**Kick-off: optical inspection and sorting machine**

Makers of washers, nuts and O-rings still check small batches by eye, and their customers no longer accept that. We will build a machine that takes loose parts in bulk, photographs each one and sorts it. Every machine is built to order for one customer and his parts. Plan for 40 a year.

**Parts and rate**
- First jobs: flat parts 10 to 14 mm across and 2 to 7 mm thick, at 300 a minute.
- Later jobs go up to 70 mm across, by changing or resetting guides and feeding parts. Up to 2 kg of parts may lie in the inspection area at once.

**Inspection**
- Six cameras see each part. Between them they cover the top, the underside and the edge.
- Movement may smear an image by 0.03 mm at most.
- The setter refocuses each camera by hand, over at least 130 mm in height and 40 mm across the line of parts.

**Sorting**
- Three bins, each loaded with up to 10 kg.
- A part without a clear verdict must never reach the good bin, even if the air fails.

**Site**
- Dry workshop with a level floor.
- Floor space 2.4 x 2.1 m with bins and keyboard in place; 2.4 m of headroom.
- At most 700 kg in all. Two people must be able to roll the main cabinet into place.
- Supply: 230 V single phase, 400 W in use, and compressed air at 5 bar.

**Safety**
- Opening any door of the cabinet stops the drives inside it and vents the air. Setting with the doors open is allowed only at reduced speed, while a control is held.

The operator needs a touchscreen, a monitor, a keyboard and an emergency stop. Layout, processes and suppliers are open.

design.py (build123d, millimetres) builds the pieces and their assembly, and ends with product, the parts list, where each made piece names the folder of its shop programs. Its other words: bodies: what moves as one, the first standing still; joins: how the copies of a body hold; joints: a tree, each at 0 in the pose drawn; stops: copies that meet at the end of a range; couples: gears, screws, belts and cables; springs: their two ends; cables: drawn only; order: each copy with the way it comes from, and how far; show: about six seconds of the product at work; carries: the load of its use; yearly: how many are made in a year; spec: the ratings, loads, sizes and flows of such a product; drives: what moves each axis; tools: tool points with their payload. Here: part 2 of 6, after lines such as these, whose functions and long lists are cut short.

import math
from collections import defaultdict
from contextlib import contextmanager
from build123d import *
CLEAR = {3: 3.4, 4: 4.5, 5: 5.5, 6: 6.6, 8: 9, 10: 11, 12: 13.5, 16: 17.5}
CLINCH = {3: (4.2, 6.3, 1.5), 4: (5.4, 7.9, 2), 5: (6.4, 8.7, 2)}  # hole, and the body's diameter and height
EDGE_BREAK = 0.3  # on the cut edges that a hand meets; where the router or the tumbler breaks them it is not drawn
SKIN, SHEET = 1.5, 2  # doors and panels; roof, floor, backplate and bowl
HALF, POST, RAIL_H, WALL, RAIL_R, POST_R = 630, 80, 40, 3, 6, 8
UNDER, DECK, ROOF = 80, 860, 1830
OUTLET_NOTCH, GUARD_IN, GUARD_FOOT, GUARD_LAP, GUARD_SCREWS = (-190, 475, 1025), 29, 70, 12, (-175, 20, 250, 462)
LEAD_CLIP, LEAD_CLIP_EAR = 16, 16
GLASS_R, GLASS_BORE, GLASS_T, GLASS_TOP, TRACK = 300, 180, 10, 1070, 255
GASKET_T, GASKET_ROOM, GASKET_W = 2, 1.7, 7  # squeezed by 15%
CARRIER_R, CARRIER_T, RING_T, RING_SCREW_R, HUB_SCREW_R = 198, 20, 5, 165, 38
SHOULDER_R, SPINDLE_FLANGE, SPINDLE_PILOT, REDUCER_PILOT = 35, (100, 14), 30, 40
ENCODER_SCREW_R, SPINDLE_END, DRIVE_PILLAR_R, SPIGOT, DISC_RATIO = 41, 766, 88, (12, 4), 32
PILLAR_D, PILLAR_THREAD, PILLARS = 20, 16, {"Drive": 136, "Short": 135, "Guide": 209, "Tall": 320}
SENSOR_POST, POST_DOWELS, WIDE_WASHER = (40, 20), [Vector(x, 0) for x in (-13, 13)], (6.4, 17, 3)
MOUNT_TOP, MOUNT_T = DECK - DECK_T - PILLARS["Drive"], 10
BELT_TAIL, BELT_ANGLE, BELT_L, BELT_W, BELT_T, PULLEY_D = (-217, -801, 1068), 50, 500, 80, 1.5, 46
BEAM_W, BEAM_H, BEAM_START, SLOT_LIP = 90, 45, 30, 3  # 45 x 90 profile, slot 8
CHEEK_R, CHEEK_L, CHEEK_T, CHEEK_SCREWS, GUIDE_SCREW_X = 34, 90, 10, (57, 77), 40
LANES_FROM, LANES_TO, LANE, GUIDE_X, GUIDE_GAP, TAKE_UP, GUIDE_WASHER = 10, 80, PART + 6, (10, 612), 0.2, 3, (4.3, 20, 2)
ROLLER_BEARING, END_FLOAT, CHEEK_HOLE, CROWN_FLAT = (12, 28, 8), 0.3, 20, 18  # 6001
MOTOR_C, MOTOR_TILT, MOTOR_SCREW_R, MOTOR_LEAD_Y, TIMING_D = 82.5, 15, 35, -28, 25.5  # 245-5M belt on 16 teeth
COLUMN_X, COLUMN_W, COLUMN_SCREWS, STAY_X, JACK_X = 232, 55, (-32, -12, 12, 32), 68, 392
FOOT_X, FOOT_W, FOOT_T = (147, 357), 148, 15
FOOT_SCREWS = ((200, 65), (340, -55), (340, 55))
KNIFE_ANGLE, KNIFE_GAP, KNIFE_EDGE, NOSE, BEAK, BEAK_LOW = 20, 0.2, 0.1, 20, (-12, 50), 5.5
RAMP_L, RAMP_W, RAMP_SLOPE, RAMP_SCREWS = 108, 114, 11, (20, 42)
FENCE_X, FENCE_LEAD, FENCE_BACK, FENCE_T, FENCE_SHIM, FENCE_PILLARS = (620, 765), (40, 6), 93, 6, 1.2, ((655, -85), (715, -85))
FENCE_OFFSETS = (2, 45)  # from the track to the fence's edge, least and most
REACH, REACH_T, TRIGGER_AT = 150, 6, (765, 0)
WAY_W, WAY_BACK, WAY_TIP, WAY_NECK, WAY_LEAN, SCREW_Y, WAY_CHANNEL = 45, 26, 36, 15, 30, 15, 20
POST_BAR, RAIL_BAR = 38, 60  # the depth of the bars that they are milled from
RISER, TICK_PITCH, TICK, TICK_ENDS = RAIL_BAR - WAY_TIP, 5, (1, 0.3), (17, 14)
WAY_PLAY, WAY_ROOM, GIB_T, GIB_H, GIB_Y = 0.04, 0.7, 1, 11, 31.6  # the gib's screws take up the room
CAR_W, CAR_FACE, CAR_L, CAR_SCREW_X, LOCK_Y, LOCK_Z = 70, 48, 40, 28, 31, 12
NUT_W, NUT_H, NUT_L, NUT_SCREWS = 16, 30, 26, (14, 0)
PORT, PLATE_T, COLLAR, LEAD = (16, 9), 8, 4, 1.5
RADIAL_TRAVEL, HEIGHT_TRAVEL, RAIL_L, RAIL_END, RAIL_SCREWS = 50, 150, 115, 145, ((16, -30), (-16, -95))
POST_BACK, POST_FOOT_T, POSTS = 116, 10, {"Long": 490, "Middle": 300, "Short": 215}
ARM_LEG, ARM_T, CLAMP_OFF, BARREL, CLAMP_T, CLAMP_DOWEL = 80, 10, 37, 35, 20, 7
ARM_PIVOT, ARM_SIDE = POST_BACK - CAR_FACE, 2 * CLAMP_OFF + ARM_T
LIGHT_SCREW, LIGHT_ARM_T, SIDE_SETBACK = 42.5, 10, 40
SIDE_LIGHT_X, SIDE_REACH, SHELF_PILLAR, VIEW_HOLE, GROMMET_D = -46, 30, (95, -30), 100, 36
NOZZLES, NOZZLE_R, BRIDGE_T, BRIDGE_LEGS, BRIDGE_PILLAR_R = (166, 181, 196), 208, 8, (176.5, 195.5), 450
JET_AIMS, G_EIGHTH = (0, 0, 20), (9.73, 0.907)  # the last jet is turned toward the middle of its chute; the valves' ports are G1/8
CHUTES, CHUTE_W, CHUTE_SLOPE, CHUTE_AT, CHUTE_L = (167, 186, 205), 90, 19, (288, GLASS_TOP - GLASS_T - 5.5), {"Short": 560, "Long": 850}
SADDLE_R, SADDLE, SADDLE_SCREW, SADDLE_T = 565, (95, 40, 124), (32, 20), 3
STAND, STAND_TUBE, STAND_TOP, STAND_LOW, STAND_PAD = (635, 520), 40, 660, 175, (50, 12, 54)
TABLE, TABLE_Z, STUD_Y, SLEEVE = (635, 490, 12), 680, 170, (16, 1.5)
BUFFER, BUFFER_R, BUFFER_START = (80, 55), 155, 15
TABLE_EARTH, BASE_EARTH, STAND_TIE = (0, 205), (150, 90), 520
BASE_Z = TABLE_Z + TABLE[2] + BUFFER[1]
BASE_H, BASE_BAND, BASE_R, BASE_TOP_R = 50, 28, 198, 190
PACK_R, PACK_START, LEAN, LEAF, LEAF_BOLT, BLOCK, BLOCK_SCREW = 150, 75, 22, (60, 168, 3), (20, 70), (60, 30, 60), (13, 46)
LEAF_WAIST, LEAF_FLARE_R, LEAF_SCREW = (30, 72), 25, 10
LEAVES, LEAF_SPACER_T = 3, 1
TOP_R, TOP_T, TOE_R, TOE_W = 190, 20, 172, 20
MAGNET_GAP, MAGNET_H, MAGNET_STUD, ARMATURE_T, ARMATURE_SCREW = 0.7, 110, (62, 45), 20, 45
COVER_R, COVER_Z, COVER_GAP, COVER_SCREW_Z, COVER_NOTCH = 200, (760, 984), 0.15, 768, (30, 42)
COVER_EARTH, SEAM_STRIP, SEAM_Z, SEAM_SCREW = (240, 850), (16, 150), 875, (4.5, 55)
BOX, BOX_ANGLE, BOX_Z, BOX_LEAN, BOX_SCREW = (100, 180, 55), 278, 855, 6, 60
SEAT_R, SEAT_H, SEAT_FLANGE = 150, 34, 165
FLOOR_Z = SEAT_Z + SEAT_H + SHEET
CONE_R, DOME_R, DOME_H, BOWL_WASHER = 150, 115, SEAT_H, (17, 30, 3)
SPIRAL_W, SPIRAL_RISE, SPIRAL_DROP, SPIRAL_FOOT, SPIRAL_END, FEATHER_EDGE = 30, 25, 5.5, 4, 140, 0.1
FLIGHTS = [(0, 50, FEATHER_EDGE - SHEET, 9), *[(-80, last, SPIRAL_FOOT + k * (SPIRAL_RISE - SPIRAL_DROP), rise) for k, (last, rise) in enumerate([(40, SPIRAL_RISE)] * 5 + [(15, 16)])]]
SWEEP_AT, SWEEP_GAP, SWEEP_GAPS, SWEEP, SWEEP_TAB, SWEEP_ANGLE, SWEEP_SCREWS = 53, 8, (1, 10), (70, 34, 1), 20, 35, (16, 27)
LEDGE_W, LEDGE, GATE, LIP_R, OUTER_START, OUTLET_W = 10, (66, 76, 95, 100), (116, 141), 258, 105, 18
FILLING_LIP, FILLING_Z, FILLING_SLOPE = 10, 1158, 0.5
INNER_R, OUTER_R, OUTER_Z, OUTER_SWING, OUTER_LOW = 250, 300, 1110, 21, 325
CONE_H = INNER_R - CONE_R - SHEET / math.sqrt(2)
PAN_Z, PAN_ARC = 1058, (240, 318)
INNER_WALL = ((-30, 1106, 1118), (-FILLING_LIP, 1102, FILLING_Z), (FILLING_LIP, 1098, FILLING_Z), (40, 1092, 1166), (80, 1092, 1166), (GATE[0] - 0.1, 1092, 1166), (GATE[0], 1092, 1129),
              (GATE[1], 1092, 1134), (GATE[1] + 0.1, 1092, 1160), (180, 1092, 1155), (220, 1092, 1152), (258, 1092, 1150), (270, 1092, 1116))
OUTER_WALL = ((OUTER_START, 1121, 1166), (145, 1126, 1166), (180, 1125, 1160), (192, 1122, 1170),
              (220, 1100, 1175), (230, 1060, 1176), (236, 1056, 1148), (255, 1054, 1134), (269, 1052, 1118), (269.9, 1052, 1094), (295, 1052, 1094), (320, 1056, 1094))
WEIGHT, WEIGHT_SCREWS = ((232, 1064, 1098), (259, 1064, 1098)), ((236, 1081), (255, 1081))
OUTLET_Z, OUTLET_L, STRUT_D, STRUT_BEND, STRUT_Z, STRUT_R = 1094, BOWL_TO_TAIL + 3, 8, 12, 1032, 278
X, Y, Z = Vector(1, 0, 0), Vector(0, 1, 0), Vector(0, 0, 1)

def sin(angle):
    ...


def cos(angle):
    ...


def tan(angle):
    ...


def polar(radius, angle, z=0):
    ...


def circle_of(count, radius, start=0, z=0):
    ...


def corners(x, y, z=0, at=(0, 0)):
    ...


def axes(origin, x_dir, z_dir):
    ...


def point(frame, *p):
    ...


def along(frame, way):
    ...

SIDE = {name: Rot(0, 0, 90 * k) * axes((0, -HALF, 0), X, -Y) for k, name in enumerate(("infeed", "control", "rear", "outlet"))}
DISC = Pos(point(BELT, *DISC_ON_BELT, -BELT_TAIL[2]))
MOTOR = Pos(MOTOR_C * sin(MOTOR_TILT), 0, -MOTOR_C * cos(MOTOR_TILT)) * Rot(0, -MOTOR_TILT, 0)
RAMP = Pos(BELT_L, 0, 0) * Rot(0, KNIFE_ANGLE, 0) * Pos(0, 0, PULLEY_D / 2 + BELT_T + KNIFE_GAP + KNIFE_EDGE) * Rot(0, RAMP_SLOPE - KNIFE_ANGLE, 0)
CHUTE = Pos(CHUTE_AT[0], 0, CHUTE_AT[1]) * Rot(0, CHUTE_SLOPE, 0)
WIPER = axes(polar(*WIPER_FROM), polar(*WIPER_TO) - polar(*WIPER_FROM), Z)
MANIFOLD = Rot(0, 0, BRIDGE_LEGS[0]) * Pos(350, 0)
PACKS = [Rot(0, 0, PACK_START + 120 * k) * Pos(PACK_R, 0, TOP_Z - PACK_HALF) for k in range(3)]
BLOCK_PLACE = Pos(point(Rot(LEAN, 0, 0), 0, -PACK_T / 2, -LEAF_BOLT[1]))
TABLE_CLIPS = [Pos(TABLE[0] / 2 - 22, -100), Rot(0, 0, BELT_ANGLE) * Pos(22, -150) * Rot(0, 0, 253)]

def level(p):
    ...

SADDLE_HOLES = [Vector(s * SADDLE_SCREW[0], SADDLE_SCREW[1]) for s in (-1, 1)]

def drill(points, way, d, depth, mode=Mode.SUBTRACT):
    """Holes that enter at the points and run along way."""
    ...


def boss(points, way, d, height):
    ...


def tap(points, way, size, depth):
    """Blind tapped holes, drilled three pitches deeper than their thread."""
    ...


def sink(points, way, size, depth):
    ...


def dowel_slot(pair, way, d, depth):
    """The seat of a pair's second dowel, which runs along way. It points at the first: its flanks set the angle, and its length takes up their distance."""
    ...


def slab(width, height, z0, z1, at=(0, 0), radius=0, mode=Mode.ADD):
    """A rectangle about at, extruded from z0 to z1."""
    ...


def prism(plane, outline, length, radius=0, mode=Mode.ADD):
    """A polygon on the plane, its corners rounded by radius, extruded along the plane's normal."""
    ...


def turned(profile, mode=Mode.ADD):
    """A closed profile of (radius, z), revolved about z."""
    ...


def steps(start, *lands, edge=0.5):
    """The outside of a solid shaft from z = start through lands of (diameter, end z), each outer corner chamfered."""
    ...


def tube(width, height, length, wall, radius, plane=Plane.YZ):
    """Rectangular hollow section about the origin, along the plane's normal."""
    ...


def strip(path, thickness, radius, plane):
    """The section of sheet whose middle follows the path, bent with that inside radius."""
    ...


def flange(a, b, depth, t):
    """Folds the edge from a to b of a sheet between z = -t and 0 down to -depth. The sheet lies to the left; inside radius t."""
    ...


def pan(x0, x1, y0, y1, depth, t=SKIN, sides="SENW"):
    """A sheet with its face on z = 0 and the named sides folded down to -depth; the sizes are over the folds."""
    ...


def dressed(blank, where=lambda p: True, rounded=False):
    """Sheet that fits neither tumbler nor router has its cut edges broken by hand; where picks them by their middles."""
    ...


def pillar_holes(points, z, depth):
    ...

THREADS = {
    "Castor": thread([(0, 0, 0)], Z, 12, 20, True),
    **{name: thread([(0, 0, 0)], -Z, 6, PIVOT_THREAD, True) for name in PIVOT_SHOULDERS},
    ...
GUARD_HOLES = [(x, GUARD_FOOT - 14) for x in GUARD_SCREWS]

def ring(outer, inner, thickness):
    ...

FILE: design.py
def make_clamp_ring():
    with BuildPart() as clamp:
        ring(CARRIER_R, RING_SCREW_R - 13, RING_T)
        drill(circle_of(8, RING_SCREW_R), Z, CLEAR[5], RING_T)
    return clamp.part


def make_glass_gasket():
    with BuildPart() as gasket:
        ring(GLASS_BORE + 1 + GASKET_W, GLASS_BORE + 1, GASKET_T)
    return gasket.part


def make_drive_mount():
    """The reducer's output face: pilot 40, four M5 on 52."""
    side = 2 * DRIVE_PILLAR_R * cos(45) + 26
    with BuildPart() as mount:
        slab(round(side), round(side), -MOUNT_T, 0, radius=12)
        drill([(0, 0, 0)], -Z, REDUCER_PILOT, MOUNT_T)
        drill(circle_of(4, 26, 45), -Z, CLEAR[5], MOUNT_T)
        drill(circle_of(4, DRIVE_PILLAR_R, 45), -Z, SPIGOT[0], MOUNT_T)
    return mount.part


def pillar(length):
    with BuildPart() as bar:
        turned(steps(0, (PILLAR_D, length)))
        tap([(0, 0, 0)], Z, 6, PILLAR_THREAD)
        tap([(0, 0, length)], -Z, 6, PILLAR_THREAD)
    return bar.part


def make_drive_pillar():
    """Its spigots sit in holes that are cut in one setting with the spindle's and the reducer's pilots, and keep the two in line within 0.15; the coupling allows 0.2."""
    length, (d, high) = PILLARS["Drive"], SPIGOT
    with BuildPart() as bar:
        turned(steps(-high, (d - 0.02, 0), (PILLAR_D, length), (d - 0.02, length + high)))
        tap([(0, 0, -high)], Z, 6, PILLAR_THREAD)
        tap([(0, 0, length + high)], -Z, 6, PILLAR_THREAD)
    return bar.part


def make_short_pillar():
    return pillar(PILLARS["Short"])


def make_guide_pillar():
    return pillar(PILLARS["Guide"])


def make_tall_pillar():
    return pillar(PILLARS["Tall"])


def make_sensor_post():
    """Dowelled to the base plate and to its reach arm, so that the trigger and the side light go back where they were."""
    with BuildPart() as bar:
        slab(*SENSOR_POST, 0, PILLARS["Tall"])
        for z, way in ((0, Z), (PILLARS["Tall"], -Z)):
            tap([(0, 0, z)], way, 6, PILLAR_THREAD)
            drill([p + Z * z for p in POST_DOWELS], way, 4, 9)
    return bar.part


# ---------------------------------------------------------------- camera stations
PORTS = [(s * PORT[0], PORT[1]) for s in (-1, 1)]


def both_sides(half):
    return [*half, *[(-x, y) for x, y in reversed(half)]]


def flank_x(y, off=0):
    """The half width of the 60 degree dovetail at y, so far off its flank."""
    return WAY_NECK + ((y - WAY_BACK) * sin(WAY_LEAN) + off) / cos(WAY_LEAN)


def jaw(room):
    """The groove that runs on the way, from its root on the left, where it leaves so much room, to its root on the right."""
    root, top = WAY_BACK + WAY_PLAY, WAY_TIP + WAY_ROOM
    return [(-flank_x(root, room), root), (-flank_x(top, room), top), (flank_x(top, WAY_PLAY), top), (flank_x(root, WAY_PLAY), root)]


def slideway(length, bar, travel):
    """A dovetail way with its handwheel end on z = 0; the carriage's end is read against its ticks."""
    head = flank_x(WAY_TIP - 1)
    prism(Plane.XY.offset(-length), both_sides([(WAY_W / 2, WAY_TIP - bar), (WAY_W / 2, WAY_BACK), (WAY_NECK, WAY_BACK), (head, WAY_TIP - 1), (head, WAY_TIP)]), length)
    slab(WAY_CHANNEL, WAY_TIP, -length, 0, (0, SCREW_Y + (WAY_TIP - WAY_CHANNEL) / 2), mode=Mode.SUBTRACT)
    with BuildSketch(Plane.XZ.offset(-WAY_TIP)) as ticks:
        for k in range(travel // TICK_PITCH + 1):
            SlotCenterPoint((WAY_CHANNEL / 2, -COLLAR - k * TICK_PITCH), (TICK_ENDS[k % 2], -COLLAR - k * TICK_PITCH), TICK[0])
    extrude(ticks.sketch, TICK[1], mode=Mode.SUBTRACT)
    tap(PORTS, -Z, 5, 14)


def make_slide_rail():
    """Deep enough to lift its knob 25 clear of the base plate."""
    with BuildPart() as bar:
        slideway(RAIL_L, RAIL_BAR, RADIAL_TRAVEL)
        tap([(x, -RISER, z) for x, z in RAIL_SCREWS], Y, 5, 13)
    return bar.part


def slide_post(length):
    with BuildPart() as bar:
        slideway(length, POST_BAR, HEIGHT_TRAVEL)
        tap([(*p, -length) for p in PORTS], Z, 5, 14)
    return bar.part


def make_long_post():
    return slide_post(POSTS["Long"])


def make_middle_post():
    return slide_post(POSTS["Middle"])


def make_short_post():
    return slide_post(POSTS["Short"])


def make_carriage():
    root = WAY_BACK + WAY_PLAY
    with BuildPart() as carriage:
        prism(Plane.XY.offset(-CAR_L / 2), [(CAR_W / 2, root), (CAR_W / 2, CAR_FACE), (-CAR_W / 2, CAR_FACE), (-CAR_W / 2, root), *jaw(GIB_T + WAY_ROOM)], CAR_L)
        drill([(s * CAR_SCREW_X, CAR_FACE, 0) for s in (-1, 1)], -Y, CLEAR[5], CAR_FACE - WAY_BACK)
        sink([(0, CAR_FACE, z) for z in NUT_SCREWS], -Y, 5, CAR_FACE - WAY_TIP)
        drill([(-CAR_W / 2, LOCK_Y, s * LOCK_Z) for s in (-1, 1)], X, 5, CAR_W / 2 - WAY_NECK)
    return carriage.part


def make_lead_nut():
    """Screwed into the carriage's groove, flush with its handwheel end; it reaches into the way's channel."""
    top = WAY_TIP + WAY_ROOM
    with BuildPart() as nut:
        slab(NUT_W, NUT_H, CAR_L / 2 - NUT_L, CAR_L / 2, (0, top - NUT_H / 2))
        drill([(0, SCREW_Y, CAR_L / 2)], -Z, 10, NUT_L)
        tap([(0, top, z) for z in NUT_SCREWS], -Y, 5, 11.5)
    return nut.part


def make_gib():
    """A set screw presses it on the way's flank and so takes up the dovetail's play; its ears clasp the carriage."""
    ear = CAR_L / 2 + 1.5 * GIB_T
    with BuildPart() as gib:
        extrude(strip([(-ear, 7), (-ear, GIB_T / 2), (ear, GIB_T / 2), (ear, 7)], GIB_T, GIB_T, Plane.XZ), GIB_H / 2, both=True)
        for s in (-1, 1):
            slab(6, GIB_H / 2, 0, 7, (s * (CAR_L / 2 + 2), -GIB_H / 4), mode=Mode.SUBTRACT)
    return gib.part


def make_end_plate():
    with BuildPart() as plate:
        slab(WAY_W + 2, WAY_TIP - 1, 0, PLATE_T, (0, (WAY_TIP + 1) / 2), 3)
        drill([(0, SCREW_Y)], Z, JOURNAL, PLATE_T)
        drill(PORTS, Z, CLEAR[5], PLATE_T)
    return plate.part


JOURNAL, WHEEL_HUB, WHEEL_L, SET_SCREW_Z = 8, (20, 13), 25, 6


def wheel(diameter):
    turned(steps(0, WHEEL_HUB, (diameter, WHEEL_L), edge=1))
    drill([(0, 0, 0)], Z, JOURNAL, WHEEL_L)
    drill([(WHEEL_HUB[0] / 2, 0, SET_SCREW_Z)], -X, 4, WHEEL_HUB[0] / 2)


def make_handwheel():
    with BuildPart() as hand:
        wheel(56)
    return hand.part


def make_knob():
    with BuildPart() as hand:
        wheel(28)
    return hand.part


FOOT_MIDDLE = POST_BACK - (RAIL_END - COLLAR - RADIAL_TRAVEL / 2 - CAR_L / 2)


def make_post_foot():
    with BuildPart() as foot:
        slab(CAR_W, CAR_L + 4, -POST_FOOT_T, 0, (0, FOOT_MIDDLE), 3)
        sink([(*p, -POST_FOOT_T) for p in PORTS], Z, 5, POST_FOOT_T)
        drill([(s * CAR_SCREW_X, FOOT_MIDDLE) for s in (-1, 1)], -Z, 5, POST_FOOT_T)
    return foot.part


ARM_DOWELS = [[Vector(0, ARM_PIVOT + s * CLAMP_DOWEL, s * k * CLAMP_DOWEL) for s in (-1, 1)] for k in (-1, 1)]


def make_camera_arm():
    """Stock angle with equal legs; one goes on the carriage, and the other carries the lens clamp. A hole and a slot for the clamp's dowels hold the lens upright, a second pair level."""
    with BuildPart() as arm:
        prism(Plane.XY.offset(-CAR_L / 2), [(0, 0), (ARM_LEG, 0), (ARM_LEG, ARM_T), (ARM_T, ARM_T), (ARM_T, ARM_LEG), (0, ARM_LEG)], CAR_L)
        drill([(CLAMP_OFF + ARM_T + s * CAR_SCREW_X, 0, 0) for s in (-1, 1)], Y, 5, ARM_T)
        drill([(0, ARM_PIVOT, 0)], X, CLEAR[8], ARM_T)
        for pair in ARM_DOWELS:
            drill(pair[:1], X, 3, ARM_T)
            dowel_slot(pair, X, 3, ARM_T)
    return arm.part


CLAMP_EAR, CLAMP_PINCH, CLAMP_SLIT = (40, 20), 31, 2
CLAMP_DOWELS = [Vector(CLAMP_OFF, s * CLAMP_DOWEL, s * CLAMP_DOWEL) for s in (-1, 1)]


def lens_clamp_blank():
    with BuildPart() as blank:
        with BuildSketch(Plane.XY.offset(-CLAMP_T / 2)) as plan:
            Circle(BARREL / 2 + 7.5)
            Rectangle(CLAMP_OFF, 32, align=(Align.MIN, Align.CENTER))
            Rectangle(*CLAMP_EAR, align=(Align.MAX, Align.CENTER))
            fillet(plan.vertices(), 3)
        extrude(amount=CLAMP_T)
    return blank.part


def make_lens_clamp():
    with BuildPart() as clamp:
        add(lens_clamp_blank())
        drill([(0, 0, CLAMP_T / 2)], -Z, BARREL, CLAMP_T)
        drill([(CLAMP_OFF, 0, 0)], -X, 8, CLAMP_OFF)
        drill(CLAMP_DOWELS, -X, 3, 8)
        drill([(-CLAMP_PINCH, CLAMP_EAR[1] / 2, 0)], -Y, CLEAR[5], CLAMP_EAR[1] / 2)
        drill([(-CLAMP_PINCH, 0, 0)], -Y, 5, CLAMP_EAR[1] / 2)
        slab(CLAMP_EAR[0], CLAMP_SLIT, -CLAMP_T / 2, CLAMP_T / 2, (-CLAMP_EAR[0] / 2, 0), mode=Mode.SUBTRACT)
    return clamp.part


def light_seat(at, thickness):
    """The ring that a light is screwed to."""
    boss([at], Z, 104, thickness)
    drill([at], Z, 68, thickness)
    drill([(at[0] + s * LIGHT_SCREW, at[1]) for s in (-1, 1)], Z, CLEAR[4], thickness)


def make_light_arm():
    """Its jaw slides on the post's dovetail and is locked there."""
    root = WAY_BACK + WAY_PLAY
    with BuildPart() as arm:
        prism(Plane.XY, [(CAR_W / 2, root), (CAR_W / 2, POST_BACK), (-CAR_W / 2, POST_BACK), (-CAR_W / 2, root), *jaw(WAY_ROOM)], LIGHT_ARM_T)
        light_seat((0, POST_BACK), LIGHT_ARM_T)
        drill([(-CAR_W / 2, LOCK_Y, LIGHT_ARM_T / 2)], X, 5, CAR_W / 2 - WAY_NECK)
    return arm.part


def make_light_shelf():
    reach = Vector(SHELF_PILLAR)
    with BuildPart() as shelf:
        with BuildSketch():
            SlotCenterPoint(reach / 2, reach, 30)
        extrude(amount=REACH_T)
        light_seat((0, 0), REACH_T)
        pillar_holes([reach], REACH_T, REACH_T)
    return shelf.part


def reach_arm_blank():
    with BuildPart() as blank:
        with BuildSketch():
            SlotCenterPoint((REACH / 2 - 3, 0), (REACH, 0), 32)
        extrude(amount=REACH_T)
    return blank.part


def make_reach_arm():
    """Reaches over the track from a sensor post, for the trigger sensor and for the side view's light."""
    with BuildPart() as arm:
        add(reach_arm_blank())
        pillar_holes([(0, 0)], REACH_T, REACH_T)
        drill([(REACH, s * 10) for s in (-1, 1)], Z, CLEAR[4], REACH_T)
        drill([(REACH, 0)], Z, 9, REACH_T)
        drill(POST_DOWELS[:1], Z, 4, REACH_T)
        dowel_slot(POST_DOWELS, Z, 4, REACH_T)
    return arm.part


# ---------------------------------------------------------------- infeed belt
def beam_section():
    with BuildSketch(Plane.YZ) as section:
        RectangleRounded(BEAM_W, BEAM_H, 2)
        with GridLocations(BEAM_W, 0, 2, 1):
            Rectangle(2 * SLOT_LIP + 2, 8.2, mode=Mode.SUBTRACT)
        with GridLocations(BEAM_W - 2 * SLOT_LIP - 8.5, 0, 2, 1):
            Rectangle(8.5, 16, mode=Mode.SUBTRACT)
        with GridLocations(31, 0, 2, 1):
            RectangleRounded(28, BEAM_H - 7, 2, mode=Mode.SUBTRACT)
        with GridLocations(BEAM_W - 12, 30, 2, 2):
            RectangleRounded(6, 8, 1, mode=Mode.SUBTRACT)
    return section.sketch


def make_belt_beam():
    with BuildPart() as beam:
        extrude(beam_section(), BELT_L / 2 - BEAM_START, both=True)
    return beam.part


def cheek_outline():
    with BuildSketch() as plan:
        Circle(CHEEK_R)
        Rectangle(CHEEK_L, 2 * CHEEK_R, align=(Align.MIN, Align.CENTER))
        fillet(plan.vertices().group_by(Axis.X)[-1], 4)
    return plan.sketch


def cheek_holes(edges):
    """The bearing's seat opens to z = 0, which lies on the beam."""
    drill([(0, 0, 0)], -Z, ROLLER_BEARING[1], ROLLER_BEARING[2] + END_FLOAT)
    drill([(0, 0, 0)], -Z, CHEEK_HOLE, CHEEK_T)
    drill([(x, 0, 0) for x in CHEEK_SCREWS], -Z, CLEAR[6], CHEEK_T)
    for s in edges:
        tap([(GUIDE_SCREW_X, s * CHEEK_R, -CHEEK_T / 2)], -Y * s, 4, 10)


def make_belt_cheek():
    with BuildPart() as cheek:
        extrude(cheek_outline(), CHEEK_T, dir=-Z)
        cheek_holes((-1, 1))
    return cheek.part


def under_ramp(x, z=0):
    """A point of the ramp's underside, in the head cheek's coordinates."""
    p = point(RAMP, x, 0, -SHEET)
    return Vector(BELT_L - p.X, p.Z, z)


BEAK_UP = Vector(-sin(RAMP_SLOPE), cos(RAMP_SLOPE))


def make_head_cheek():
    """Its beak carries the ramp, which so follows the pulley when the belt is tightened or tracked"""
    heel, tip = (tuple(under_ramp(x))[:2] for x in BEAK)
    with BuildPart() as cheek:
        prism(Plane.XY.offset(-CHEEK_T), [(CHEEK_L, -CHEEK_R), (CHEEK_L, CHEEK_R), (heel[0], CHEEK_R), heel, tip, (tip[0], BEAK_LOW), (-NOSE, BEAK_LOW), (-NOSE, -CHEEK_R)], CHEEK_T, 2)
        cheek_holes((1,))
        drill([under_ramp(x, -CHEEK_T / 2) for x in RAMP_SCREWS], -BEAK_UP, 4, 14)
    return cheek.part


def make_far_head_cheek():
    return mirror(make_head_cheek(), Plane.XZ)


MOTOR_FACE = Pos(MOTOR.position.X, MOTOR.position.Z) * Rot(0, 0, MOTOR_TILT)
GUARD_EARS = [(s * 27, MOTOR_C / 2) for s in (-1, 1)]


def make_motor_cheek():
    """The tail's far cheek, which reaches down to carry the gearmotor; the motor slides in its wide holes to tighten the toothed belt"""
    with BuildPart() as cheek:
        with BuildSketch() as plan:
            add(cheek_outline())
            with Locations(MOTOR_FACE * Pos(0, MOTOR_C / 2 - 17)):
                RectangleRounded(2 * CHEEK_R - 2, MOTOR_C + 34, 8)
        extrude(amount=-CHEEK_T)
        cheek_holes((1,))
        drill([MOTOR_FACE.position], -Z, 22, CHEEK_T)
        drill([point(MOTOR_FACE, p) for p in circle_of(4, MOTOR_SCREW_R, 45)], -Z, CLEAR[5], CHEEK_T)
        drill([point(MOTOR_FACE, *p) for p in GUARD_EARS], -Z, 4, CHEEK_T)
    return cheek.part


TIMING_Y, SHAFT_END, SHAFT_FLAT, FLAT_L = 60, 82, 4.5, 10


def pulley(far_end):
    """A crowned pulley on its journals, from its middle; far_end goes on from the far journal."""
    face, shoulder, end, journal, r = BEAM_W / 2 - 2, BEAM_W / 2, BEAM_W / 2 + ROLLER_BEARING[2], ROLLER_BEARING[0] / 2 + 0.005, PULLEY_D / 2
    half = [(r, CROWN_FLAT), (r - 0.4, face - 0.5), (r - 0.9, face), (8, face), (8, shoulder), (journal, shoulder), (journal, end - 0.5), (journal - 0.5, end)]
    turned([(0, -end), *[(x, -z) for x, z in reversed(half)], *half, *far_end])


def make_head_pulley():
    with BuildPart() as roller:
        pulley([(0, BEAM_W / 2 + ROLLER_BEARING[2])])
    return roller.part


def make_drive_pulley():
    with BuildPart() as roller:
        pulley([(4.99, BEAM_W / 2 + ROLLER_BEARING[2]), (4.99, SHAFT_END - 0.5), (4.5, SHAFT_END), (0, SHAFT_END)])
        slab(4, 12, SHAFT_END - FLAT_L, SHAFT_END, (SHAFT_FLAT + 2, 0), mode=Mode.SUBTRACT)
    return roller.part


def make_belt_guard():
    """A cup over the toothed belt"""
    with BuildPart() as guard:
        with BuildSketch():
            SlotCenterPoint((0, MOTOR_C / 2), (0, MOTOR_C), 39)
        extrude(amount=32)
        fillet(guard.edges().group_by(Axis.Z)[-1], 3)
        slab(66, 14, 0, 4, (0, MOTOR_C / 2), 4)
        with BuildSketch():
            SlotCenterPoint((0, MOTOR_C / 2), (0, MOTOR_C), 34)
        extrude(amount=29.5, mode=Mode.SUBTRACT)
        drill(GUARD_EARS, Z, CLEAR[4], 4)
    return guard.part


GUIDE_TOP, GUIDE_SCREW_Y = CHEEK_R + SKIN, (BEAM_W + CHEEK_T) / 2


def far_side_guide_blank():
    (start, end), near, far = GUIDE_X, GUIDE_SCREW_Y - LANES_TO / 2, GUIDE_SCREW_Y - LANES_FROM / 2
    knife, low = point(RAMP, 0, 0, GUIDE_GAP), PULLEY_D / 2 + BELT_T + GUIDE_GAP
    knee, deepest = knife.X - (low - knife.Z) / tan(RAMP_SLOPE), knife.Z - (end - knife.X) * tan(RAMP_SLOPE)
    with BuildPart() as guide:
        pan(start, end, 0, far + 6, GUIDE_TOP - deepest + 1, sides="S")
        prism(Plane.XZ.offset(-SKIN), [(x, z - GUIDE_TOP) for x, z in ((start, low), (knee, low), (end, deepest), (end, deepest - 1), (start, deepest - 1))], SKIN, mode=Mode.SUBTRACT)
        slab(2 * (end - BELT_L + start), 2 * far, -SKIN, 0, (end, near + far + 2), 8, Mode.SUBTRACT)
        slab(4 + 2 * TAKE_UP, far - near + 5, -SKIN, 0, (GUIDE_SCREW_X, (near + far) / 2), 2, Mode.SUBTRACT)
        with BuildSketch():
            with Locations((BELT_L - GUIDE_SCREW_X, (near + far) / 2)):
                SlotCenterToCenter(far - near, CLEAR[4], rotation=90)
        extrude(amount=-SKIN, mode=Mode.SUBTRACT)
    return guide.part


def make_far_side_guide():
    """Its slots set the lane's width; y = 0 is the lane's edge. It goes with the head pulley, and its tail window gives for the take-up.
    Its lower edge runs just over the belt, and on down the ramp; that one stays square, so that no washer wedges under it."""
    return dressed(far_side_guide_blank(), lambda p: p.Z > -2 * SKIN)


def side_guide_blank():
    return mirror(far_side_guide_blank(), Plane.XZ)


def make_side_guide():
    return mirror(make_far_side_guide(), Plane.XZ)


JACK_W, JACK_Z = 16, 11


def make_jack_block():
    with BuildPart() as block:
        slab(JACK_W, 36, -CHEEK_T / 2, CHEEK_T / 2)
        drill([(0, 0, CHEEK_T / 2)], -Z, CLEAR[6], CHEEK_T)
        drill([(-JACK_W / 2, JACK_Z, 0)], X, 5, JACK_W)
    return block.part


COLUMN_LOW = DECK + FOOT_T - BELT_TAIL[2]
TIE_Z, TIE_T = COLUMN_LOW + PILLARS["Short"], 10
COLUMN_FEET = corners(16, (BEAM_W + CHEEK_T) / 2, at=(COLUMN_X, 0))
STAYS = [Vector(COLUMN_X + s * STAY_X, 0) for s in (-1, 1)]


def make_belt_column():
    head = COLUMN_SCREWS[-1] + 11
    with BuildPart() as column:
        prism(Plane.XY.offset(-CHEEK_T / 2), both_sides([(COLUMN_W / 2, COLUMN_LOW), (COLUMN_W / 2, -22), (head, -22), (head, 22)]), CHEEK_T, 2)
        drill([(x, 0, CHEEK_T / 2) for x in COLUMN_SCREWS], -Z, CLEAR[6], CHEEK_T)
        drill([(0, TIE_Z + TIE_T / 2, CHEEK_T / 2)], -Z, CLEAR[5], CHEEK_T)
        tap([(p.X - COLUMN_X, COLUMN_LOW, 0) for p in COLUMN_FEET[::2]], Y, 5, 14)
    return column.part


def make_belt_foot():
    with BuildPart() as foot:
        slab(FOOT_X[1] - FOOT_X[0], FOOT_W, 0, FOOT_T, (sum(FOOT_X) / 2, 0), 10)
        sink(COLUMN_FEET, Z, 5, FOOT_T)
        sink(STAYS, Z, 6, FOOT_T)
        drill(FOOT_SCREWS, Z, CLEAR[6], FOOT_T)
    return foot.part


def make_belt_tie():
    """Ties the two columns to the two stays."""
    with BuildPart() as tie:
        slab(2 * STAY_X + 26, BEAM_W, 0, TIE_T)
        pillar_holes([(s * STAY_X, 0) for s in (-1, 1)], TIE_T, TIE_T)
        for s in (-1, 1):
            tap([(0, s * BEAM_W / 2, TIE_T / 2)], -Y * s, 5, 13)
    return tie.part


def channel(length, width, height, t):
    """A U along x from the origin, its underside on z = 0."""
    side = (width - t) / 2
    extrude(strip([(-side, height), (-side, t / 2), (side, t / 2), (side, height)], t, t, Plane.YZ), length, dir=X)


RAMP_HOLES = [Vector(x, s * GUIDE_SCREW_Y) for x in RAMP_SCREWS for s in (-1, 1)]


def ramp_blank():
    with BuildPart() as blank:
        slab(RAMP_L, RAMP_W, -SHEET, 0, (RAMP_L / 2, 0))
        drill(RAMP_HOLES, -Z, CLEAR[5], SHEET)
    return blank.part


def make_ramp():
    """Coated with PTFE, and ground from below at both ends. Its knife edge lies 0.3 over the belt, under the nose of the smallest washer, and is set
    in its wide holes; its tip is 0.7 over the glass, where the parts arrive at 0.35 to 0.6 m/s"""
    bevel = (SHEET - KNIFE_EDGE) / tan(RAMP_SLOPE)
    with BuildPart() as ramp:
        add(ramp_blank())
        for x, s in ((0, 1), (RAMP_L, -1)):
            prism(Plane.XZ.offset(-RAMP_W / 2), [(x, -KNIFE_EDGE), (x + s * bevel, -SHEET), (x, -SHEET)], RAMP_W, mode=Mode.SUBTRACT)
    return ramp.part


def make_fence():
    """Shimmed to 0.2 over the glass, which draws the parts along its edge on to the track; y = 0 is that edge.
    Its slots centre widths from 4 up, and let the widest parts run outside the side light and the nozzles"""
    (start, end), (left, y), (right, _) = FENCE_X, *FENCE_PILLARS
    with BuildPart() as fence:
        prism(Plane.XY, [(start, -FENCE_LEAD[1]), (start, -30), (left - 18, -FENCE_BACK), (right + 18, -FENCE_BACK), (right + 18, -35), (end, -18), (end, 0), (start + FENCE_LEAD[0], 0)], FENCE_T, 3)
        with BuildSketch():
            with Locations([(x, y + sum(FENCE_OFFSETS) / 2) for x in (left, right)]):
                SlotCenterToCenter(FENCE_OFFSETS[1] - FENCE_OFFSETS[0], CLEAR[6], rotation=90)
        extrude(amount=FENCE_T, mode=Mode.SUBTRACT)
    return fence.part


# ---------------------------------------------------------------- outlets
BRIDGE_Z = DECK + PILLARS["Tall"]
MANIFOLD_SCREWS = [(-32, 0), (32, 0)]

def make_bridge():
    with BuildPart() as bridge:
        with BuildSketch():
            SlotArc(CenterArc((0, 0), NOZZLE_R, NOZZLES[0], NOZZLES[-1] - NOZZLES[0] + 4), 40)
            for angle in BRIDGE_LEGS:
                SlotCenterPoint(polar((NOZZLE_R + BRIDGE_PILLAR_R) / 2, angle), polar(BRIDGE_PILLAR_R, angle), 30)
            SlotCenterPoint(point(WIPER, 10, 0), point(WIPER, 45, 0), 26)
        extrude(amount=BRIDGE_T)
        drill([polar(NOZZLE_R, a) for a in NOZZLES], Z, 10.2, BRIDGE_T)
        pillar_holes([polar(BRIDGE_PILLAR_R, a) for a in BRIDGE_LEGS], BRIDGE_T, BRIDGE_T)
        drill([point(WIPER, t["from"]) for t in THREADS["Wiper"]], Z, CLEAR[4], BRIDGE_T)
        drill([point(MANIFOLD, *p) for p in MANIFOLD_SCREWS], Z, 4, BRIDGE_T)
    return bridge.part


NOZZLE_D, NOZZLE_STUD, NOZZLE_BORE, JET_THREAD, JET_H = 14, BRIDGE_T + 8, 4, 8, 9
NOZZLE_L = BRIDGE_Z - GLASS_TOP - 1 - JET_H


def make_nozzle():
    """Its G1/8 stud passes the bridge into the valve, with thread sealant; the jet blows outward just over the glass."""
    with BuildPart() as nozzle:
        turned(steps(-NOZZLE_L, (NOZZLE_D, 0), (G_EIGHTH[0], NOZZLE_STUD)))
        drill([(0, 0, NOZZLE_STUD)], -Z, NOZZLE_BORE, NOZZLE_STUD + NOZZLE_L)
        tap([(0, 0, -NOZZLE_L)], Z, 5, JET_THREAD)
    return nozzle.part


def chute_blank(length):
    """Its tongue reaches under the glass; the walls are high where the parts land. It is coated with PTFE, on which its slope is three times what they need."""
    with BuildPart() as slide:
        channel(length, CHUTE_W, 70, SKIN)
        prism(Plane.XZ.offset(-CHUTE_W / 2), [(150, 70), (230, 40), (length, 40), (length, 70)], CHUTE_W, mode=Mode.SUBTRACT)
        for s in (-1, 1):
            slab(16, 12, 0, 70, (8, s * CHUTE_W / 2), mode=Mode.SUBTRACT)
    return slide.part


def make_short_chute():
    return dressed(chute_blank(CHUTE_L["Short"]))


def make_long_chute():
    return dressed(chute_blank(CHUTE_L["Long"]))


def make_chute_saddle():
    """One is spot-welded to each wall of a chute, which lies on y = 0; its foot turns in under the chute."""
    (length, foot, height), t = SADDLE, SADDLE_T
    with BuildPart() as saddle:
        extrude(strip([(foot, t / 2), (-t / 2, t / 2), (-t / 2, height)], t, t, Plane.YZ), length / 2, both=True)
        drill(SADDLE_HOLES, Z, CLINCH[5][0], t)
    return saddle.part


def crossing(angle, y):
    """Where a line just under a chute, y off its middle, passes the guard's face, in the outlet side's coordinates."""
    place = SIDE["outlet"].inverse() * DISC * Rot(0, 0, angle) * CHUTE
    start, way = point(place, 0, y, -0.03), along(place, X)
    return tuple(start - way * ((GUARD_IN + start.Z) / way.Z))[:2]


def make_outlet_guard():
    """Shuts the doors' notch but for the chutes, and carries these where they leave the cabinet."""
    left, right, top = OUTLET_NOTCH[0] - GUARD_LAP, OUTLET_NOTCH[1] + GUARD_LAP, OUTLET_NOTCH[2] + GUARD_LAP
    with BuildPart() as guard:
        extrude(strip([(top, -GUARD_IN - SHEET / 2), (DECK + SHEET / 2, -GUARD_IN - SHEET / 2), (DECK + SHEET / 2, -GUARD_FOOT)], SHEET, SHEET, Plane.YZ.offset(left)), right - left, dir=X)
        for angle in CHUTES:
            a, b = (crossing(angle, s * (CHUTE_W / 2 + 2)) for s in (-1, 1))
            prism(Plane.XY.offset(-GUARD_IN - SHEET), [a, b, (b[0], top), (a[0], top)], SHEET, mode=Mode.SUBTRACT)
        drill([(x, DECK, -depth) for x, depth in GUARD_HOLES], Y, CLEAR[6], SHEET)
    return guard.part


# ---------------------------------------------------------------- feeder stand
LEG_X, LEG_Y = ((size - STAND_TUBE) / 2 for size in STAND)
LEG_Z = (STAND_PAD[2] + STAND_PAD[1], STAND_TOP - WALL)


def stand_tube(length, plane=Plane.YZ):
    tube(STAND_TUBE, STAND_TUBE, length, SHEET, 2 * SHEET, plane)


def make_stand_leg():
    with BuildPart() as leg:
        stand_tube(LEG_Z[1] - LEG_Z[0], Plane.XY)
    return leg.part


def make_long_stand_rail():
    with BuildPart() as bar:
        stand_tube(STAND[0] - 2 * STAND_TUBE)
    return bar.part


def make_short_stand_rail():
    with BuildPart() as bar:
        stand_tube(STAND[1] - 2 * STAND_TUBE)
    return bar.part


def make_stud_rail():
    with BuildPart() as bar:
        stand_tube(STAND[1] - 2 * STAND_TUBE)
        drill([(s * STUD_Y, 0, STAND_TUBE / 2) for s in (-1, 1)], -Z, SLEEVE[0] + 0.2, STAND_TUBE)
    return bar.part


def make_stud_sleeve():
    """Welded through the rail and dressed flush, so that the nuts don't crush it"""
    with BuildPart() as sleeve:
        ring(SLEEVE[0] / 2, SLEEVE[0] / 2 - SLEEVE[1], STAND_TUBE)
    return sleeve.part


def make_leg_cap():
    with BuildPart() as cap:
        slab(STAND_TUBE, STAND_TUBE, 0, WALL, radius=2 * SHEET)
    return cap.part


def make_leg_pad():
    with BuildPart() as pad:
        slab(STAND_PAD[0], STAND_PAD[0], 0, STAND_PAD[1], radius=4)
        drill([(0, 0, 0)], Z, 12, STAND_PAD[1])
    return pad.part


TABLE_BUFFERS = circle_of(3, BUFFER_R, BUFFER_START + BELT_ANGLE)


def make_table():
    with BuildPart() as table:
        slab(*TABLE[:2], 0, TABLE[2], radius=10)
        drill(corners(LEG_X, STUD_Y), Z, 12, TABLE[2])
        drill(TABLE_BUFFERS, Z, CLEAR[8], TABLE[2])
        drill([point(place, 0, LEAD_CLIP_EAR) for place in TABLE_CLIPS], Z, 5, TABLE[2])
        drill([TABLE_EARTH], Z, 6, TABLE[2])
    return table.part


# ---------------------------------------------------------------- feeder drive
def block_screws(upper):
    """Where the spring blocks' screws enter the base or the top plate."""
    return [point(pack * Rot(180 * upper, 0, 0) * BLOCK_PLACE, s * BLOCK_SCREW[0], -BLOCK_SCREW[1], -BLOCK[1] / 2) for pack in PACKS for s in (-1, 1)]


COVER_SCREWS = [start + a for start in (0, 180) for a in (6, 24, 113, 174)]  # one holds the rim close beside the controller
WEB_R, WEB_SINK, LEAD_HOLE, LEAD_BORE, CLAMP_HOLES = 100, 8, polar(86, 300), 14, [(-30, 0), (30, 0)]


def make_feeder_base():
    """The counter-mass; its turned band carries the cover."""
    with BuildPart() as base:
        turned([(0, WEB_SINK), (WEB_R, WEB_SINK), (WEB_R + WEB_SINK, 0), (BASE_R, 0), (BASE_R, BASE_BAND), (BASE_TOP_R, BASE_BAND + 8), (BASE_TOP_R - 1, BASE_H),
                (WEB_R + WEB_SINK, BASE_H), (WEB_R, BASE_H - WEB_SINK), (0, BASE_H - WEB_SINK)])
        drill(CLAMP_HOLES, Z, CLEAR[6], BASE_H)
        tap(circle_of(3, BUFFER_R, BUFFER_START), Z, 8, 17)
        tap([polar(*BASE_EARTH)], Z, 6, 13)
        tap([level(p) + Z * BASE_H for p in block_screws(False)], -Z, 8, 18)
        tap(corners(*MAGNET_STUD, BASE_H - WEB_SINK), -Z, 10, 18)
        drill([LEAD_HOLE], Z, LEAD_BORE, BASE_H)
        for angle in COVER_SCREWS:
            tap([polar(BASE_R, angle, COVER_SCREW_Z - BASE_Z)], -polar(1, angle), 5, 12)
    return base.part


def make_spring_block():
    """The origin is the middle of its leaning face."""
    lean = BLOCK[1] / 2 * tan(LEAN)
    with BuildPart() as block:
        prism(Plane.YZ.offset(-BLOCK[2] / 2), [(-BLOCK[0], -BLOCK[1] / 2), (lean, -BLOCK[1] / 2), (-lean, BLOCK[1] / 2), (-BLOCK[0], BLOCK[1] / 2)], BLOCK[2])
        tap([(s * LEAF_BOLT[0], 0, 0) for s in (-1, 1)], along(Rot(LEAN, 0, 0), -Y), LEAF_SCREW, 18)
        drill([(s * BLOCK_SCREW[0], -BLOCK_SCREW[1], BLOCK[1] / 2) for s in (-1, 1)], -Z, CLEAR[8], BLOCK[1])
    return block.part


def make_leaf():
    """Its waist bends; its wide ends set the screws far apart, so that the bowl's twist cannot turn it in its clamps."""
    with BuildPart() as leaf:
        slab(*LEAF[:2], 0, LEAF[2], radius=3)
        with BuildSketch():
            with GridLocations(LEAF_WAIST[0] + 2 * LEAF_FLARE_R, 0, 2, 1):
                SlotCenterToCenter(LEAF_WAIST[1], 2 * LEAF_FLARE_R, rotation=90)
        extrude(amount=LEAF[2], mode=Mode.SUBTRACT)
        drill(corners(*LEAF_BOLT), Z, CLEAR[LEAF_SCREW], LEAF[2])
    return leaf.part


LEAF_CLAMP_T = 8


def leaf_pad(thickness):
    with BuildPart() as pad:
        slab(LEAF[0] + 8, LEAF[1] - 2 * LEAF_BOLT[1], 0, thickness, radius=3)
        drill([(s * LEAF_BOLT[0], 0) for s in (-1, 1)], Z, CLEAR[LEAF_SCREW], thickness)
    return pad.part


def make_leaf_clamp():
    return leaf_pad(LEAF_CLAMP_T)


def make_leaf_spacer():
    """Under each leaf's end, so that no two leaves rub and none frets on its block."""
    return leaf_pad(LEAF_SPACER_T)


def make_top_plate():
    with BuildPart() as plate:
        boss([(0, 0, 0)], Z, 2 * TOP_R, TOP_T)
        drill([(0, 0, 0)], Z, 16, TOP_T)
        drill([*[level(p) for p in block_screws(True)], *circle_of(4, TOE_R, 45)], Z, 8, TOP_T)
        drill([t["from"] for t in THREADS["Armature"]], Z, CLEAR[8], TOP_T)
    return plate.part


TOE_H = 16


def make_toe_clamp():
    """Bears only with its heel on the top plate and its toe on the bowl's flange, which gets 6 of the bolt's 10 kN: the four hold 570 N m
    against the 360 that shaking takes. Its tail hooks over the top plate's rim and shows in the cover's notch."""
    toe, heel, rim, tail = (r - TOE_R for r in (SEAT_R + 8, TOP_R - 5, TOP_R + 1, COVER_R + 1))
    with BuildPart() as clamp:
        prism(Plane.XY.offset(-TOE_W / 2), [(toe, SHEET), (heel, SHEET), (heel, 0), (rim, 0), (rim, -32), (tail, -32), (tail, TOE_H), (toe, TOE_H)], TOE_W)
        drill([(0, TOE_H, 0)], -Y, CLEAR[8], TOE_H)
    return clamp.part


def shell(radius, t, start, arc, low, high):
    """Rolled sheet with that outside radius, from the angle start through arc."""
    with BuildSketch(Plane.XZ.rotated((0, 0, start))) as section:
        with Locations((radius - t / 2, (low + high) / 2)):
            Rectangle(t, high - low)
    revolve(section.sketch, Axis.Z, arc)


def cover_holes(places, d, radius=COVER_R):
    for angle, z in places:
        drill([polar(radius + 1, angle, z)], -polar(1, angle), d, 6)


def cover_half(start):
    """The halves come off sideways, so that the magnet's gap and the leaves are set with the bowl in place; z = 0 is the floor."""
    shell(COVER_R, SKIN, start + COVER_GAP, 180 - 2 * COVER_GAP, *COVER_Z)
    with PolarLocations(COVER_R, 2, start + 45, 180), Locations((0, 0, COVER_Z[1])):
        Box(20, COVER_NOTCH[0], 2 * COVER_NOTCH[1], mode=Mode.SUBTRACT)
    cover_holes([(a, COVER_SCREW_Z) for a in COVER_SCREWS if start < a < start + 180], CLEAR[5])


SEAM_SCREWS = [(a, SEAM_Z + s * SEAM_SCREW[1]) for a in (SEAM_SCREW[0], 180 - SEAM_SCREW[0]) for s in (-1, 1)]


def drive_cover_blank():
    with BuildPart() as cover:
        cover_half(180)
        cover_holes([(BOX_ANGLE, BOX_Z + s * BOX_SCREW) for s in (-1, 1)], CLEAR[4])
    return cover.part


def make_drive_cover():
    return dressed(drive_cover_blank())


def rear_cover_blank():
    with BuildPart() as cover:
        cover_half(0)
        cover_holes(SEAM_SCREWS, CLEAR[4])
    return cover.part


def make_rear_cover():
    return dressed(rear_cover_blank())


def make_seam_strip():
    """Spot-welded into the front half of the cover; the rear half is screwed to it"""
    with BuildPart() as lap:
        shell(COVER_R - SKIN, WALL, -SEAM_STRIP[0] / 2, SEAM_STRIP[0], -SEAM_STRIP[1] / 2, SEAM_STRIP[1] / 2)
        cover_holes([(SEAM_SCREW[0], s * SEAM_SCREW[1]) for s in (-1, 1)], 4, COVER_R - SKIN)
    return lap.part


# ---------------------------------------------------------------- bowl
def spun(path, radius):
    """A shell of sheet whose middle follows the path of (radius, z)."""
    revolve(strip(path, SHEET, radius, Plane.XZ), Axis.Z)


BOLT_HOLE_R, SPUN_R = CLEAR[16] / 2, 4
SLANT = SHEET / 2 * math.tan(math.radians(22.5))
SEAT_PATH = [(BOLT_HOLE_R, SEAT_H - SHEET / 2), (SEAT_R - SHEET / 2, SEAT_H - SHEET / 2), (SEAT_R - SHEET / 2, SHEET / 2), (SEAT_FLANGE, SHEET / 2)]
CONE_PATH = [(BOLT_HOLE_R, -SHEET / 2), (CONE_R + SLANT, -SHEET / 2), (CONE_R + CONE_H + SHEET / 2 * cos(45), CONE_H - SHEET / 2 * cos(45))]
DOME_PATH = [(BOLT_HOLE_R, DOME_H - SHEET / 2), (30, DOME_H - SHEET / 2), (DOME_R, SHEET / 2 - 0.04)]


def make_bowl_seat():
    with BuildPart() as seat:
        spun(SEAT_PATH, SPUN_R)
    return seat.part


def make_bowl_cone():
    """Its rim is broken where the inner wall leaves it free."""
    start, end, side = INNER_WALL[-1][0] + 1, INNER_WALL[0][0] + 359, 2 * EDGE_BREAK * cos(45)
    with BuildPart() as cone:
        spun(CONE_PATH, SPUN_R)
        with BuildSketch(Plane.XZ.rotated((0, 0, start))) as corners_off:
            with Locations([Vector(CONE_PATH[-1]) + polar(s * SHEET / 2, 135) for s in (-1, 1)]):
                Rectangle(side, side)
        revolve(corners_off.sketch, Axis.Z, end - start, mode=Mode.SUBTRACT)
    return cone.part


def make_bowl_dome():
    """Sheds the parts outward to the foot of the spiral"""
    with BuildPart() as dome:
        spun(DOME_PATH, SPUN_R)
    return dome.part


def make_bowl_spacer():
    """One under the bowl's floor and one under the dome, so that the centre bolt clamps through solid metal."""
    with BuildPart() as spacer:
        turned(steps(0, (40, SEAT_H - SHEET)))
        drill([(0, 0, 0)], Z, CLEAR[16], SEAT_H)
    return spacer.part


def spiral_plane(k):
    """Flight k of the spiral lies in a plane that leans toward the cone for most of its arc: its slope, and its height over the floor at the axis."""
    first, last, start, rise = FLIGHTS[k]
    slope = rise / ((CONE_R + start + rise) * sin(last) - (CONE_R + start) * sin(first))
    return slope, start - slope * (CONE_R + start) * sin(first)


def spiral_place(k):
    slope, height = spiral_plane(k)
    end = SPIRAL_END - sum(last - first for first, last, *_ in FLIGHTS[k + 1:])
    return Rot(0, 0, end - FLIGHTS[k][1]) * Pos(0, 0, FLOOR_Z + height) * Rot(math.degrees(math.atan(slope)), 0, 0)


def flat_track(outer, inner, mode=Mode.ADD):
    """A flat track between two edges, each drawn as arcs through its points."""
    with BuildSketch() as plan:
        with BuildLine():
            for edge in (outer, inner):
                for k in range(0, len(edge) - 2, 2):
                    ThreePointArc(*edge[k:k + 3])
            Line(outer[0], inner[0])
            Line(outer[-1], inner[-1])
        make_face()
    extrude(plan.sketch, SHEET, dir=Z, mode=mode)


def in_slope(radius, angle, slope):
    return radius * cos(angle), radius * sin(angle) * math.hypot(1, slope)


def spiral(k, angles=None):
    """Its outer edge follows the cone, or the wall above it, and it ends a step above the start of the next"""
    (slope, height), (first, last, *_) = spiral_plane(k), FLIGHTS[k]
    angles = angles or [first + 0.3 + (last - first - 0.6) * n / 4 for n in range(5)]
    radii = [min((CONE_R + height) / (1 - slope * sin(a)) - 0.3, INNER_R - 0.2) for a in angles]
    with BuildPart() as track:
        flat_track(*([in_slope(r - less, a, slope) for r, a in zip(radii, angles)] for less in (0, SPIRAL_W)))
    return track.part


def first_spiral_blank():
    return spiral(0, (0, 12, 25, 37, FLIGHTS[0][1] - 0.3))


def make_first_spiral():
    """Its underside is ground to lie on the floor, so that its top runs out flush and the parts meet no steeper slope than the flight's own."""
    with BuildPart() as track:
        add(first_spiral_blank())
        prism(Plane.YZ, [(0, 0), ((SHEET - FEATHER_EDGE) / spiral_plane(0)[0], 0), (0, SHEET - FEATHER_EDGE)], INNER_R, mode=Mode.SUBTRACT)
    return track.part


def flight(blank, k):
    """Its free inner edge is broken; the outer one is welded."""
    return dressed(blank, lambda p: level(p).length < min(CONE_R + FLIGHTS[k][2], INNER_R - SHEET))


def make_second_spiral():
    return flight(spiral(1), 1)


def make_third_spiral():
    return flight(spiral(2), 2)


def make_fourth_spiral():
    return flight(spiral(3), 3)


def make_fifth_spiral():
    return flight(spiral(4), 4)


def sixth_spiral_blank():
    return spiral(5, (FLIGHTS[5][0] + 0.3, -34, 12, 26, FLIGHTS[5][1] - 0.3))


def make_sixth_spiral():
    return flight(sixth_spiral_blank(), 5)


SELECTOR = spiral_place(6)


def on_selector(radius, angle):
    """A point of the last flight, in its own plane, from its radius and angle in the bowl."""
    return in_slope(radius, angle - SPIRAL_END + FLIGHTS[6][1], spiral_plane(6)[0])


def selector_z(p):
    """The height of the last flight's top at a point of the bowl."""
    top, up = point(SELECTOR, 0, 0, SHEET), along(SELECTOR, Z)
    return top.Z - level(p - top).dot(up) / up.Z


def selector_track_blank():
    lip, edge, ledge = (GATE[0] + 2, SPIRAL_END - 0.3), INNER_R - SPIRAL_W - 2, INNER_R - LEDGE_W
    with BuildPart() as track:
        add(spiral(6))
        flat_track(*([on_selector(r, a) for a in (lip[0], sum(lip) / 2, lip[1])] for r in (LIP_R, ledge)))
        flat_track(*([on_selector(r, a) for a in (first, (first + last) / 2, last)] for r, first, last in ((ledge, *LEDGE[1:3]), (edge, LEDGE[0], LEDGE[3]))), Mode.SUBTRACT)
    return track.part


def make_selector_track():
    """The last flight leans toward the wall. Its ledge carries one row only: a second one drops back into the bowl. Its lip passes the gate"""
    return flight(selector_track_blank(), 6)


SWEEP_PLACE = axes(polar(math.sqrt(INNER_R ** 2 - SWEEP_TAB ** 2 / 4), SWEEP_AT, selector_z(polar(INNER_R, SWEEP_AT)) + SWEEP_GAP), polar(1, SWEEP_AT + 90), Z)


def make_height_wiper():
    """Set in the wall's slot to pass one layer; it turns stacked and standing parts back into the bowl."""
    (length, height, t), knee = SWEEP, Vector(SWEEP_TAB / 2, SWEEP[2] / 2)
    tip = knee + polar(length, SWEEP_ANGLE)
    climb = selector_z(point(SWEEP_PLACE, tip)) + SWEEP_GAP - SWEEP_PLACE.position.Z
    with BuildPart() as blade:
        extrude(strip([(-SWEEP_TAB / 2, t / 2), knee, tip], t, t, Plane.XY), height, dir=Z)
        prism(Plane(knee, tip - knee, polar(1, SWEEP_ANGLE - 90)).offset(-t), [(3, 0), (length, 0), (length, climb)], 2 * t, mode=Mode.SUBTRACT)
        drill([(0, 0, z) for z in SWEEP_SCREWS], Y, CLEAR[4], t)
    return blade.part


DEFLECTOR = [Vector(on_selector(r, a)) for r, a in ((229, LEDGE[3] + 4), (LIP_R - 1, SPIRAL_END - 1))]


def make_deflector():
    """Steers the single row through the gate and off the lip on to the outer track"""
    with BuildPart() as blade:
        slab(round((DEFLECTOR[1] - DEFLECTOR[0]).length), 20, 0, SHEET)
    return blade.part


FILLING_PLACE = Rot(0, 0, -90) * Pos(0, 0, FILLING_Z - (INNER_R + SHEET + 1) * FILLING_SLOPE - SHEET) * Rot(math.degrees(math.atan(FILLING_SLOPE)), 0, 0)


def make_filling_lip():
    with BuildPart() as lip:
        flat_track(*([in_slope(r, 90 + s * FILLING_LIP, FILLING_SLOPE) for s in (-1, 0, 1)] for r in (OUTER_R, INNER_R + SHEET + 1)))
    return lip.part


OUTER_SLOPE = OUTER_SWING / ((INNER_R + OUTER_R) / 2)
OUTER_PLACE = Rot(0, 0, OUTER_LOW + 90) * Pos(0, 0, OUTER_Z) * Rot(math.degrees(math.atan(OUTER_SLOPE)), 0, 0)


def make_outer_track():
    """Lies in one leaning plane: the parts come on to it at its crest, and it runs down from there to the outlet."""
    angles = [OUTER_START + a * (269.8 - OUTER_START) / 6 - OUTER_LOW - 90 for a in range(7)]
    with BuildPart() as track:
        flat_track(*([in_slope(r, a, OUTER_SLOPE) for a in angles] for r in (OUTER_R - SHEET - 0.2, INNER_R + SHEET + 0.3)))
    return track.part


def upright_sections(radius, rows):
    for angle, low, high in rows:
        with BuildSketch(Plane(polar(radius, angle, (low + high) / 2 - FLOOR_Z), polar(1, angle), polar(1, angle - 90))) as section:
            Rectangle(radius / 2, high - low)
        yield section.sketch


def rolled(radius, t, rows):
    """A rolled wall with that inside radius, between the edges given by rows of (angle, lower, upper)."""
    with BuildPart() as wall:
        loft(list(upright_sections(radius, rows)), ruled=True)
        with BuildSketch(Plane.XY.rotated((0, 0, rows[0][0] - 10))):
            Circle(radius + t)
            Circle(radius, mode=Mode.SUBTRACT)
        extrude(amount=2 * CONE_H, mode=Mode.INTERSECT)
    return wall.part


def inner_wall_blank():
    low, high = (SWEEP_PLACE.position.Z - SWEEP_GAP - FLOOR_Z + gap + z for gap, z in zip(SWEEP_GAPS, SWEEP_SCREWS))
    with BuildPart() as wall:
        add(rolled(INNER_R, SHEET, INNER_WALL))
        with BuildSketch(Plane(polar(INNER_R - 1, SWEEP_AT, (low + high) / 2), Z, polar(1, SWEEP_AT))):
            SlotCenterToCenter(high - low, CLEAR[4])
        extrude(amount=2 * SHEET, mode=Mode.SUBTRACT)
    return wall.part


def make_inner_wall():
    return dressed(inner_wall_blank(), rounded=True)


def outer_wall_blank():
    return rolled(OUTER_R - SHEET, SHEET, OUTER_WALL)


def make_outer_wall():
    with BuildPart() as wall:
        add(dressed(outer_wall_blank(), rounded=True))
        for angle, z in WEIGHT_SCREWS:
            drill([polar(OUTER_R + 1, angle, z - FLOOR_Z)], -polar(1, angle), CLEAR[4], 2 * SHEET)
    return wall.part


def make_balance_weight():
    with BuildPart() as weight:
        add(rolled(OUTER_R, WALL, WEIGHT))
        for angle, z in WEIGHT_SCREWS:
            drill([polar(OUTER_R - 1, angle, z - FLOOR_Z)], polar(1, angle), CLEAR[4], 2 * WALL)
    return weight.part


def catch_pan_blank():
    angles = (PAN_ARC[0], sum(PAN_ARC) / 2, PAN_ARC[1])
    with BuildPart() as tray:
        flat_track(*([polar(r, a) for a in angles] for r in (OUTER_R - SHEET, CONE_R + SHEET / cos(45) + PAN_Z + SHEET - FLOOR_Z)))
    return tray.part


def make_catch_pan():
    """Ties the outer wall to the cone, and catches what falls off the track"""
    return dressed(catch_pan_blank(), lambda p: abs(level(p).length - INNER_R) < (OUTER_R - INNER_R) / 2)  # its two ends; the arcs are welded


def outlet_blank():
    wide, narrow = (OUTER_R - INNER_R) / 2 - 2 * SHEET, OUTLET_W / 2 - SHEET
    floor = [(0, -wide), (OUTLET_L, -narrow), (OUTLET_L, narrow), (0, wide)]
    with BuildPart() as outlet:
        prism(Plane.XY.offset(-SHEET), floor, SHEET)
        for edge in (floor[:2], floor[2:]):
            flange(*edge, 20, SHEET)
    return outlet.part


def make_outlet():
    """Narrows from the outer track's width to one part's; drawn upside down."""
    return dressed(outlet_blank(), lambda p: p.Z < -2 * SHEET and 1 < p.X < OUTLET_L - 1)


def make_outlet_rib():
    with BuildPart() as rib:
        prism(Plane.XY, [(150, 0), (225, -44), (OUTLET_L - 42, -44), (OUTLET_L - 42, 0)], SHEET)
    return rib.part


# The strut's corners as (radius, z): it leaves the cone level and comes back square to it
STRUT_START = CONE_R + SHEET / cos(45) + STRUT_Z + STRUT_D / 2 - FLOOR_Z + 0.2
STRUT_BACK = (STRUT_R - STRUT_START + STRUT_D / 2) / 2
STRUT_PATH = [(STRUT_START, 0), (STRUT_R, 0), (STRUT_R - STRUT_BACK, STRUT_BACK)]


def make_strut():
    with BuildPart() as strut:
        with BuildLine():
            FilletPolyline(*STRUT_PATH, radius=STRUT_BEND)
        with BuildSketch(Plane.YZ.offset(STRUT_START)):
            Circle(STRUT_D / 2)
        sweep()
    return strut.part


# ---------------------------------------------------------------- standard parts
CAP_HEAD = {3: 5.5, 4: 7, 5: 8.5, 6: 10, 8: 13, 10: 16}
BUTTON_HEAD = {4: (7.6, 2.2), 5: (9.5, 2.75)}
HEX_HEAD = {5: (8, 3.5), 8: (13, 5.3), 16: (24, 10)}
NUT = {4: (7, 3.2), 5: (8, 4.7), 6: (10, 5.2), 10: (16, 8.4), 12: (18, 10.8)}
O = [(0, 0, 0)]


def hexagon(flats, z0, z1, mode=Mode.ADD):
    with BuildSketch(Plane.XY.offset(z0)) as plan:
        RegularPolygon(flats / 2, 6, major_radius=False)
    extrude(plan.sketch, z1 - z0, mode=mode)


def make_cap_screw(size, length):
    with BuildPart() as screw:
        turned(steps(-length, (size, 0), (CAP_HEAD[size], size), edge=0.3))
        hexagon(0.8 * size, size / 2, size, Mode.SUBTRACT)
    return screw.part
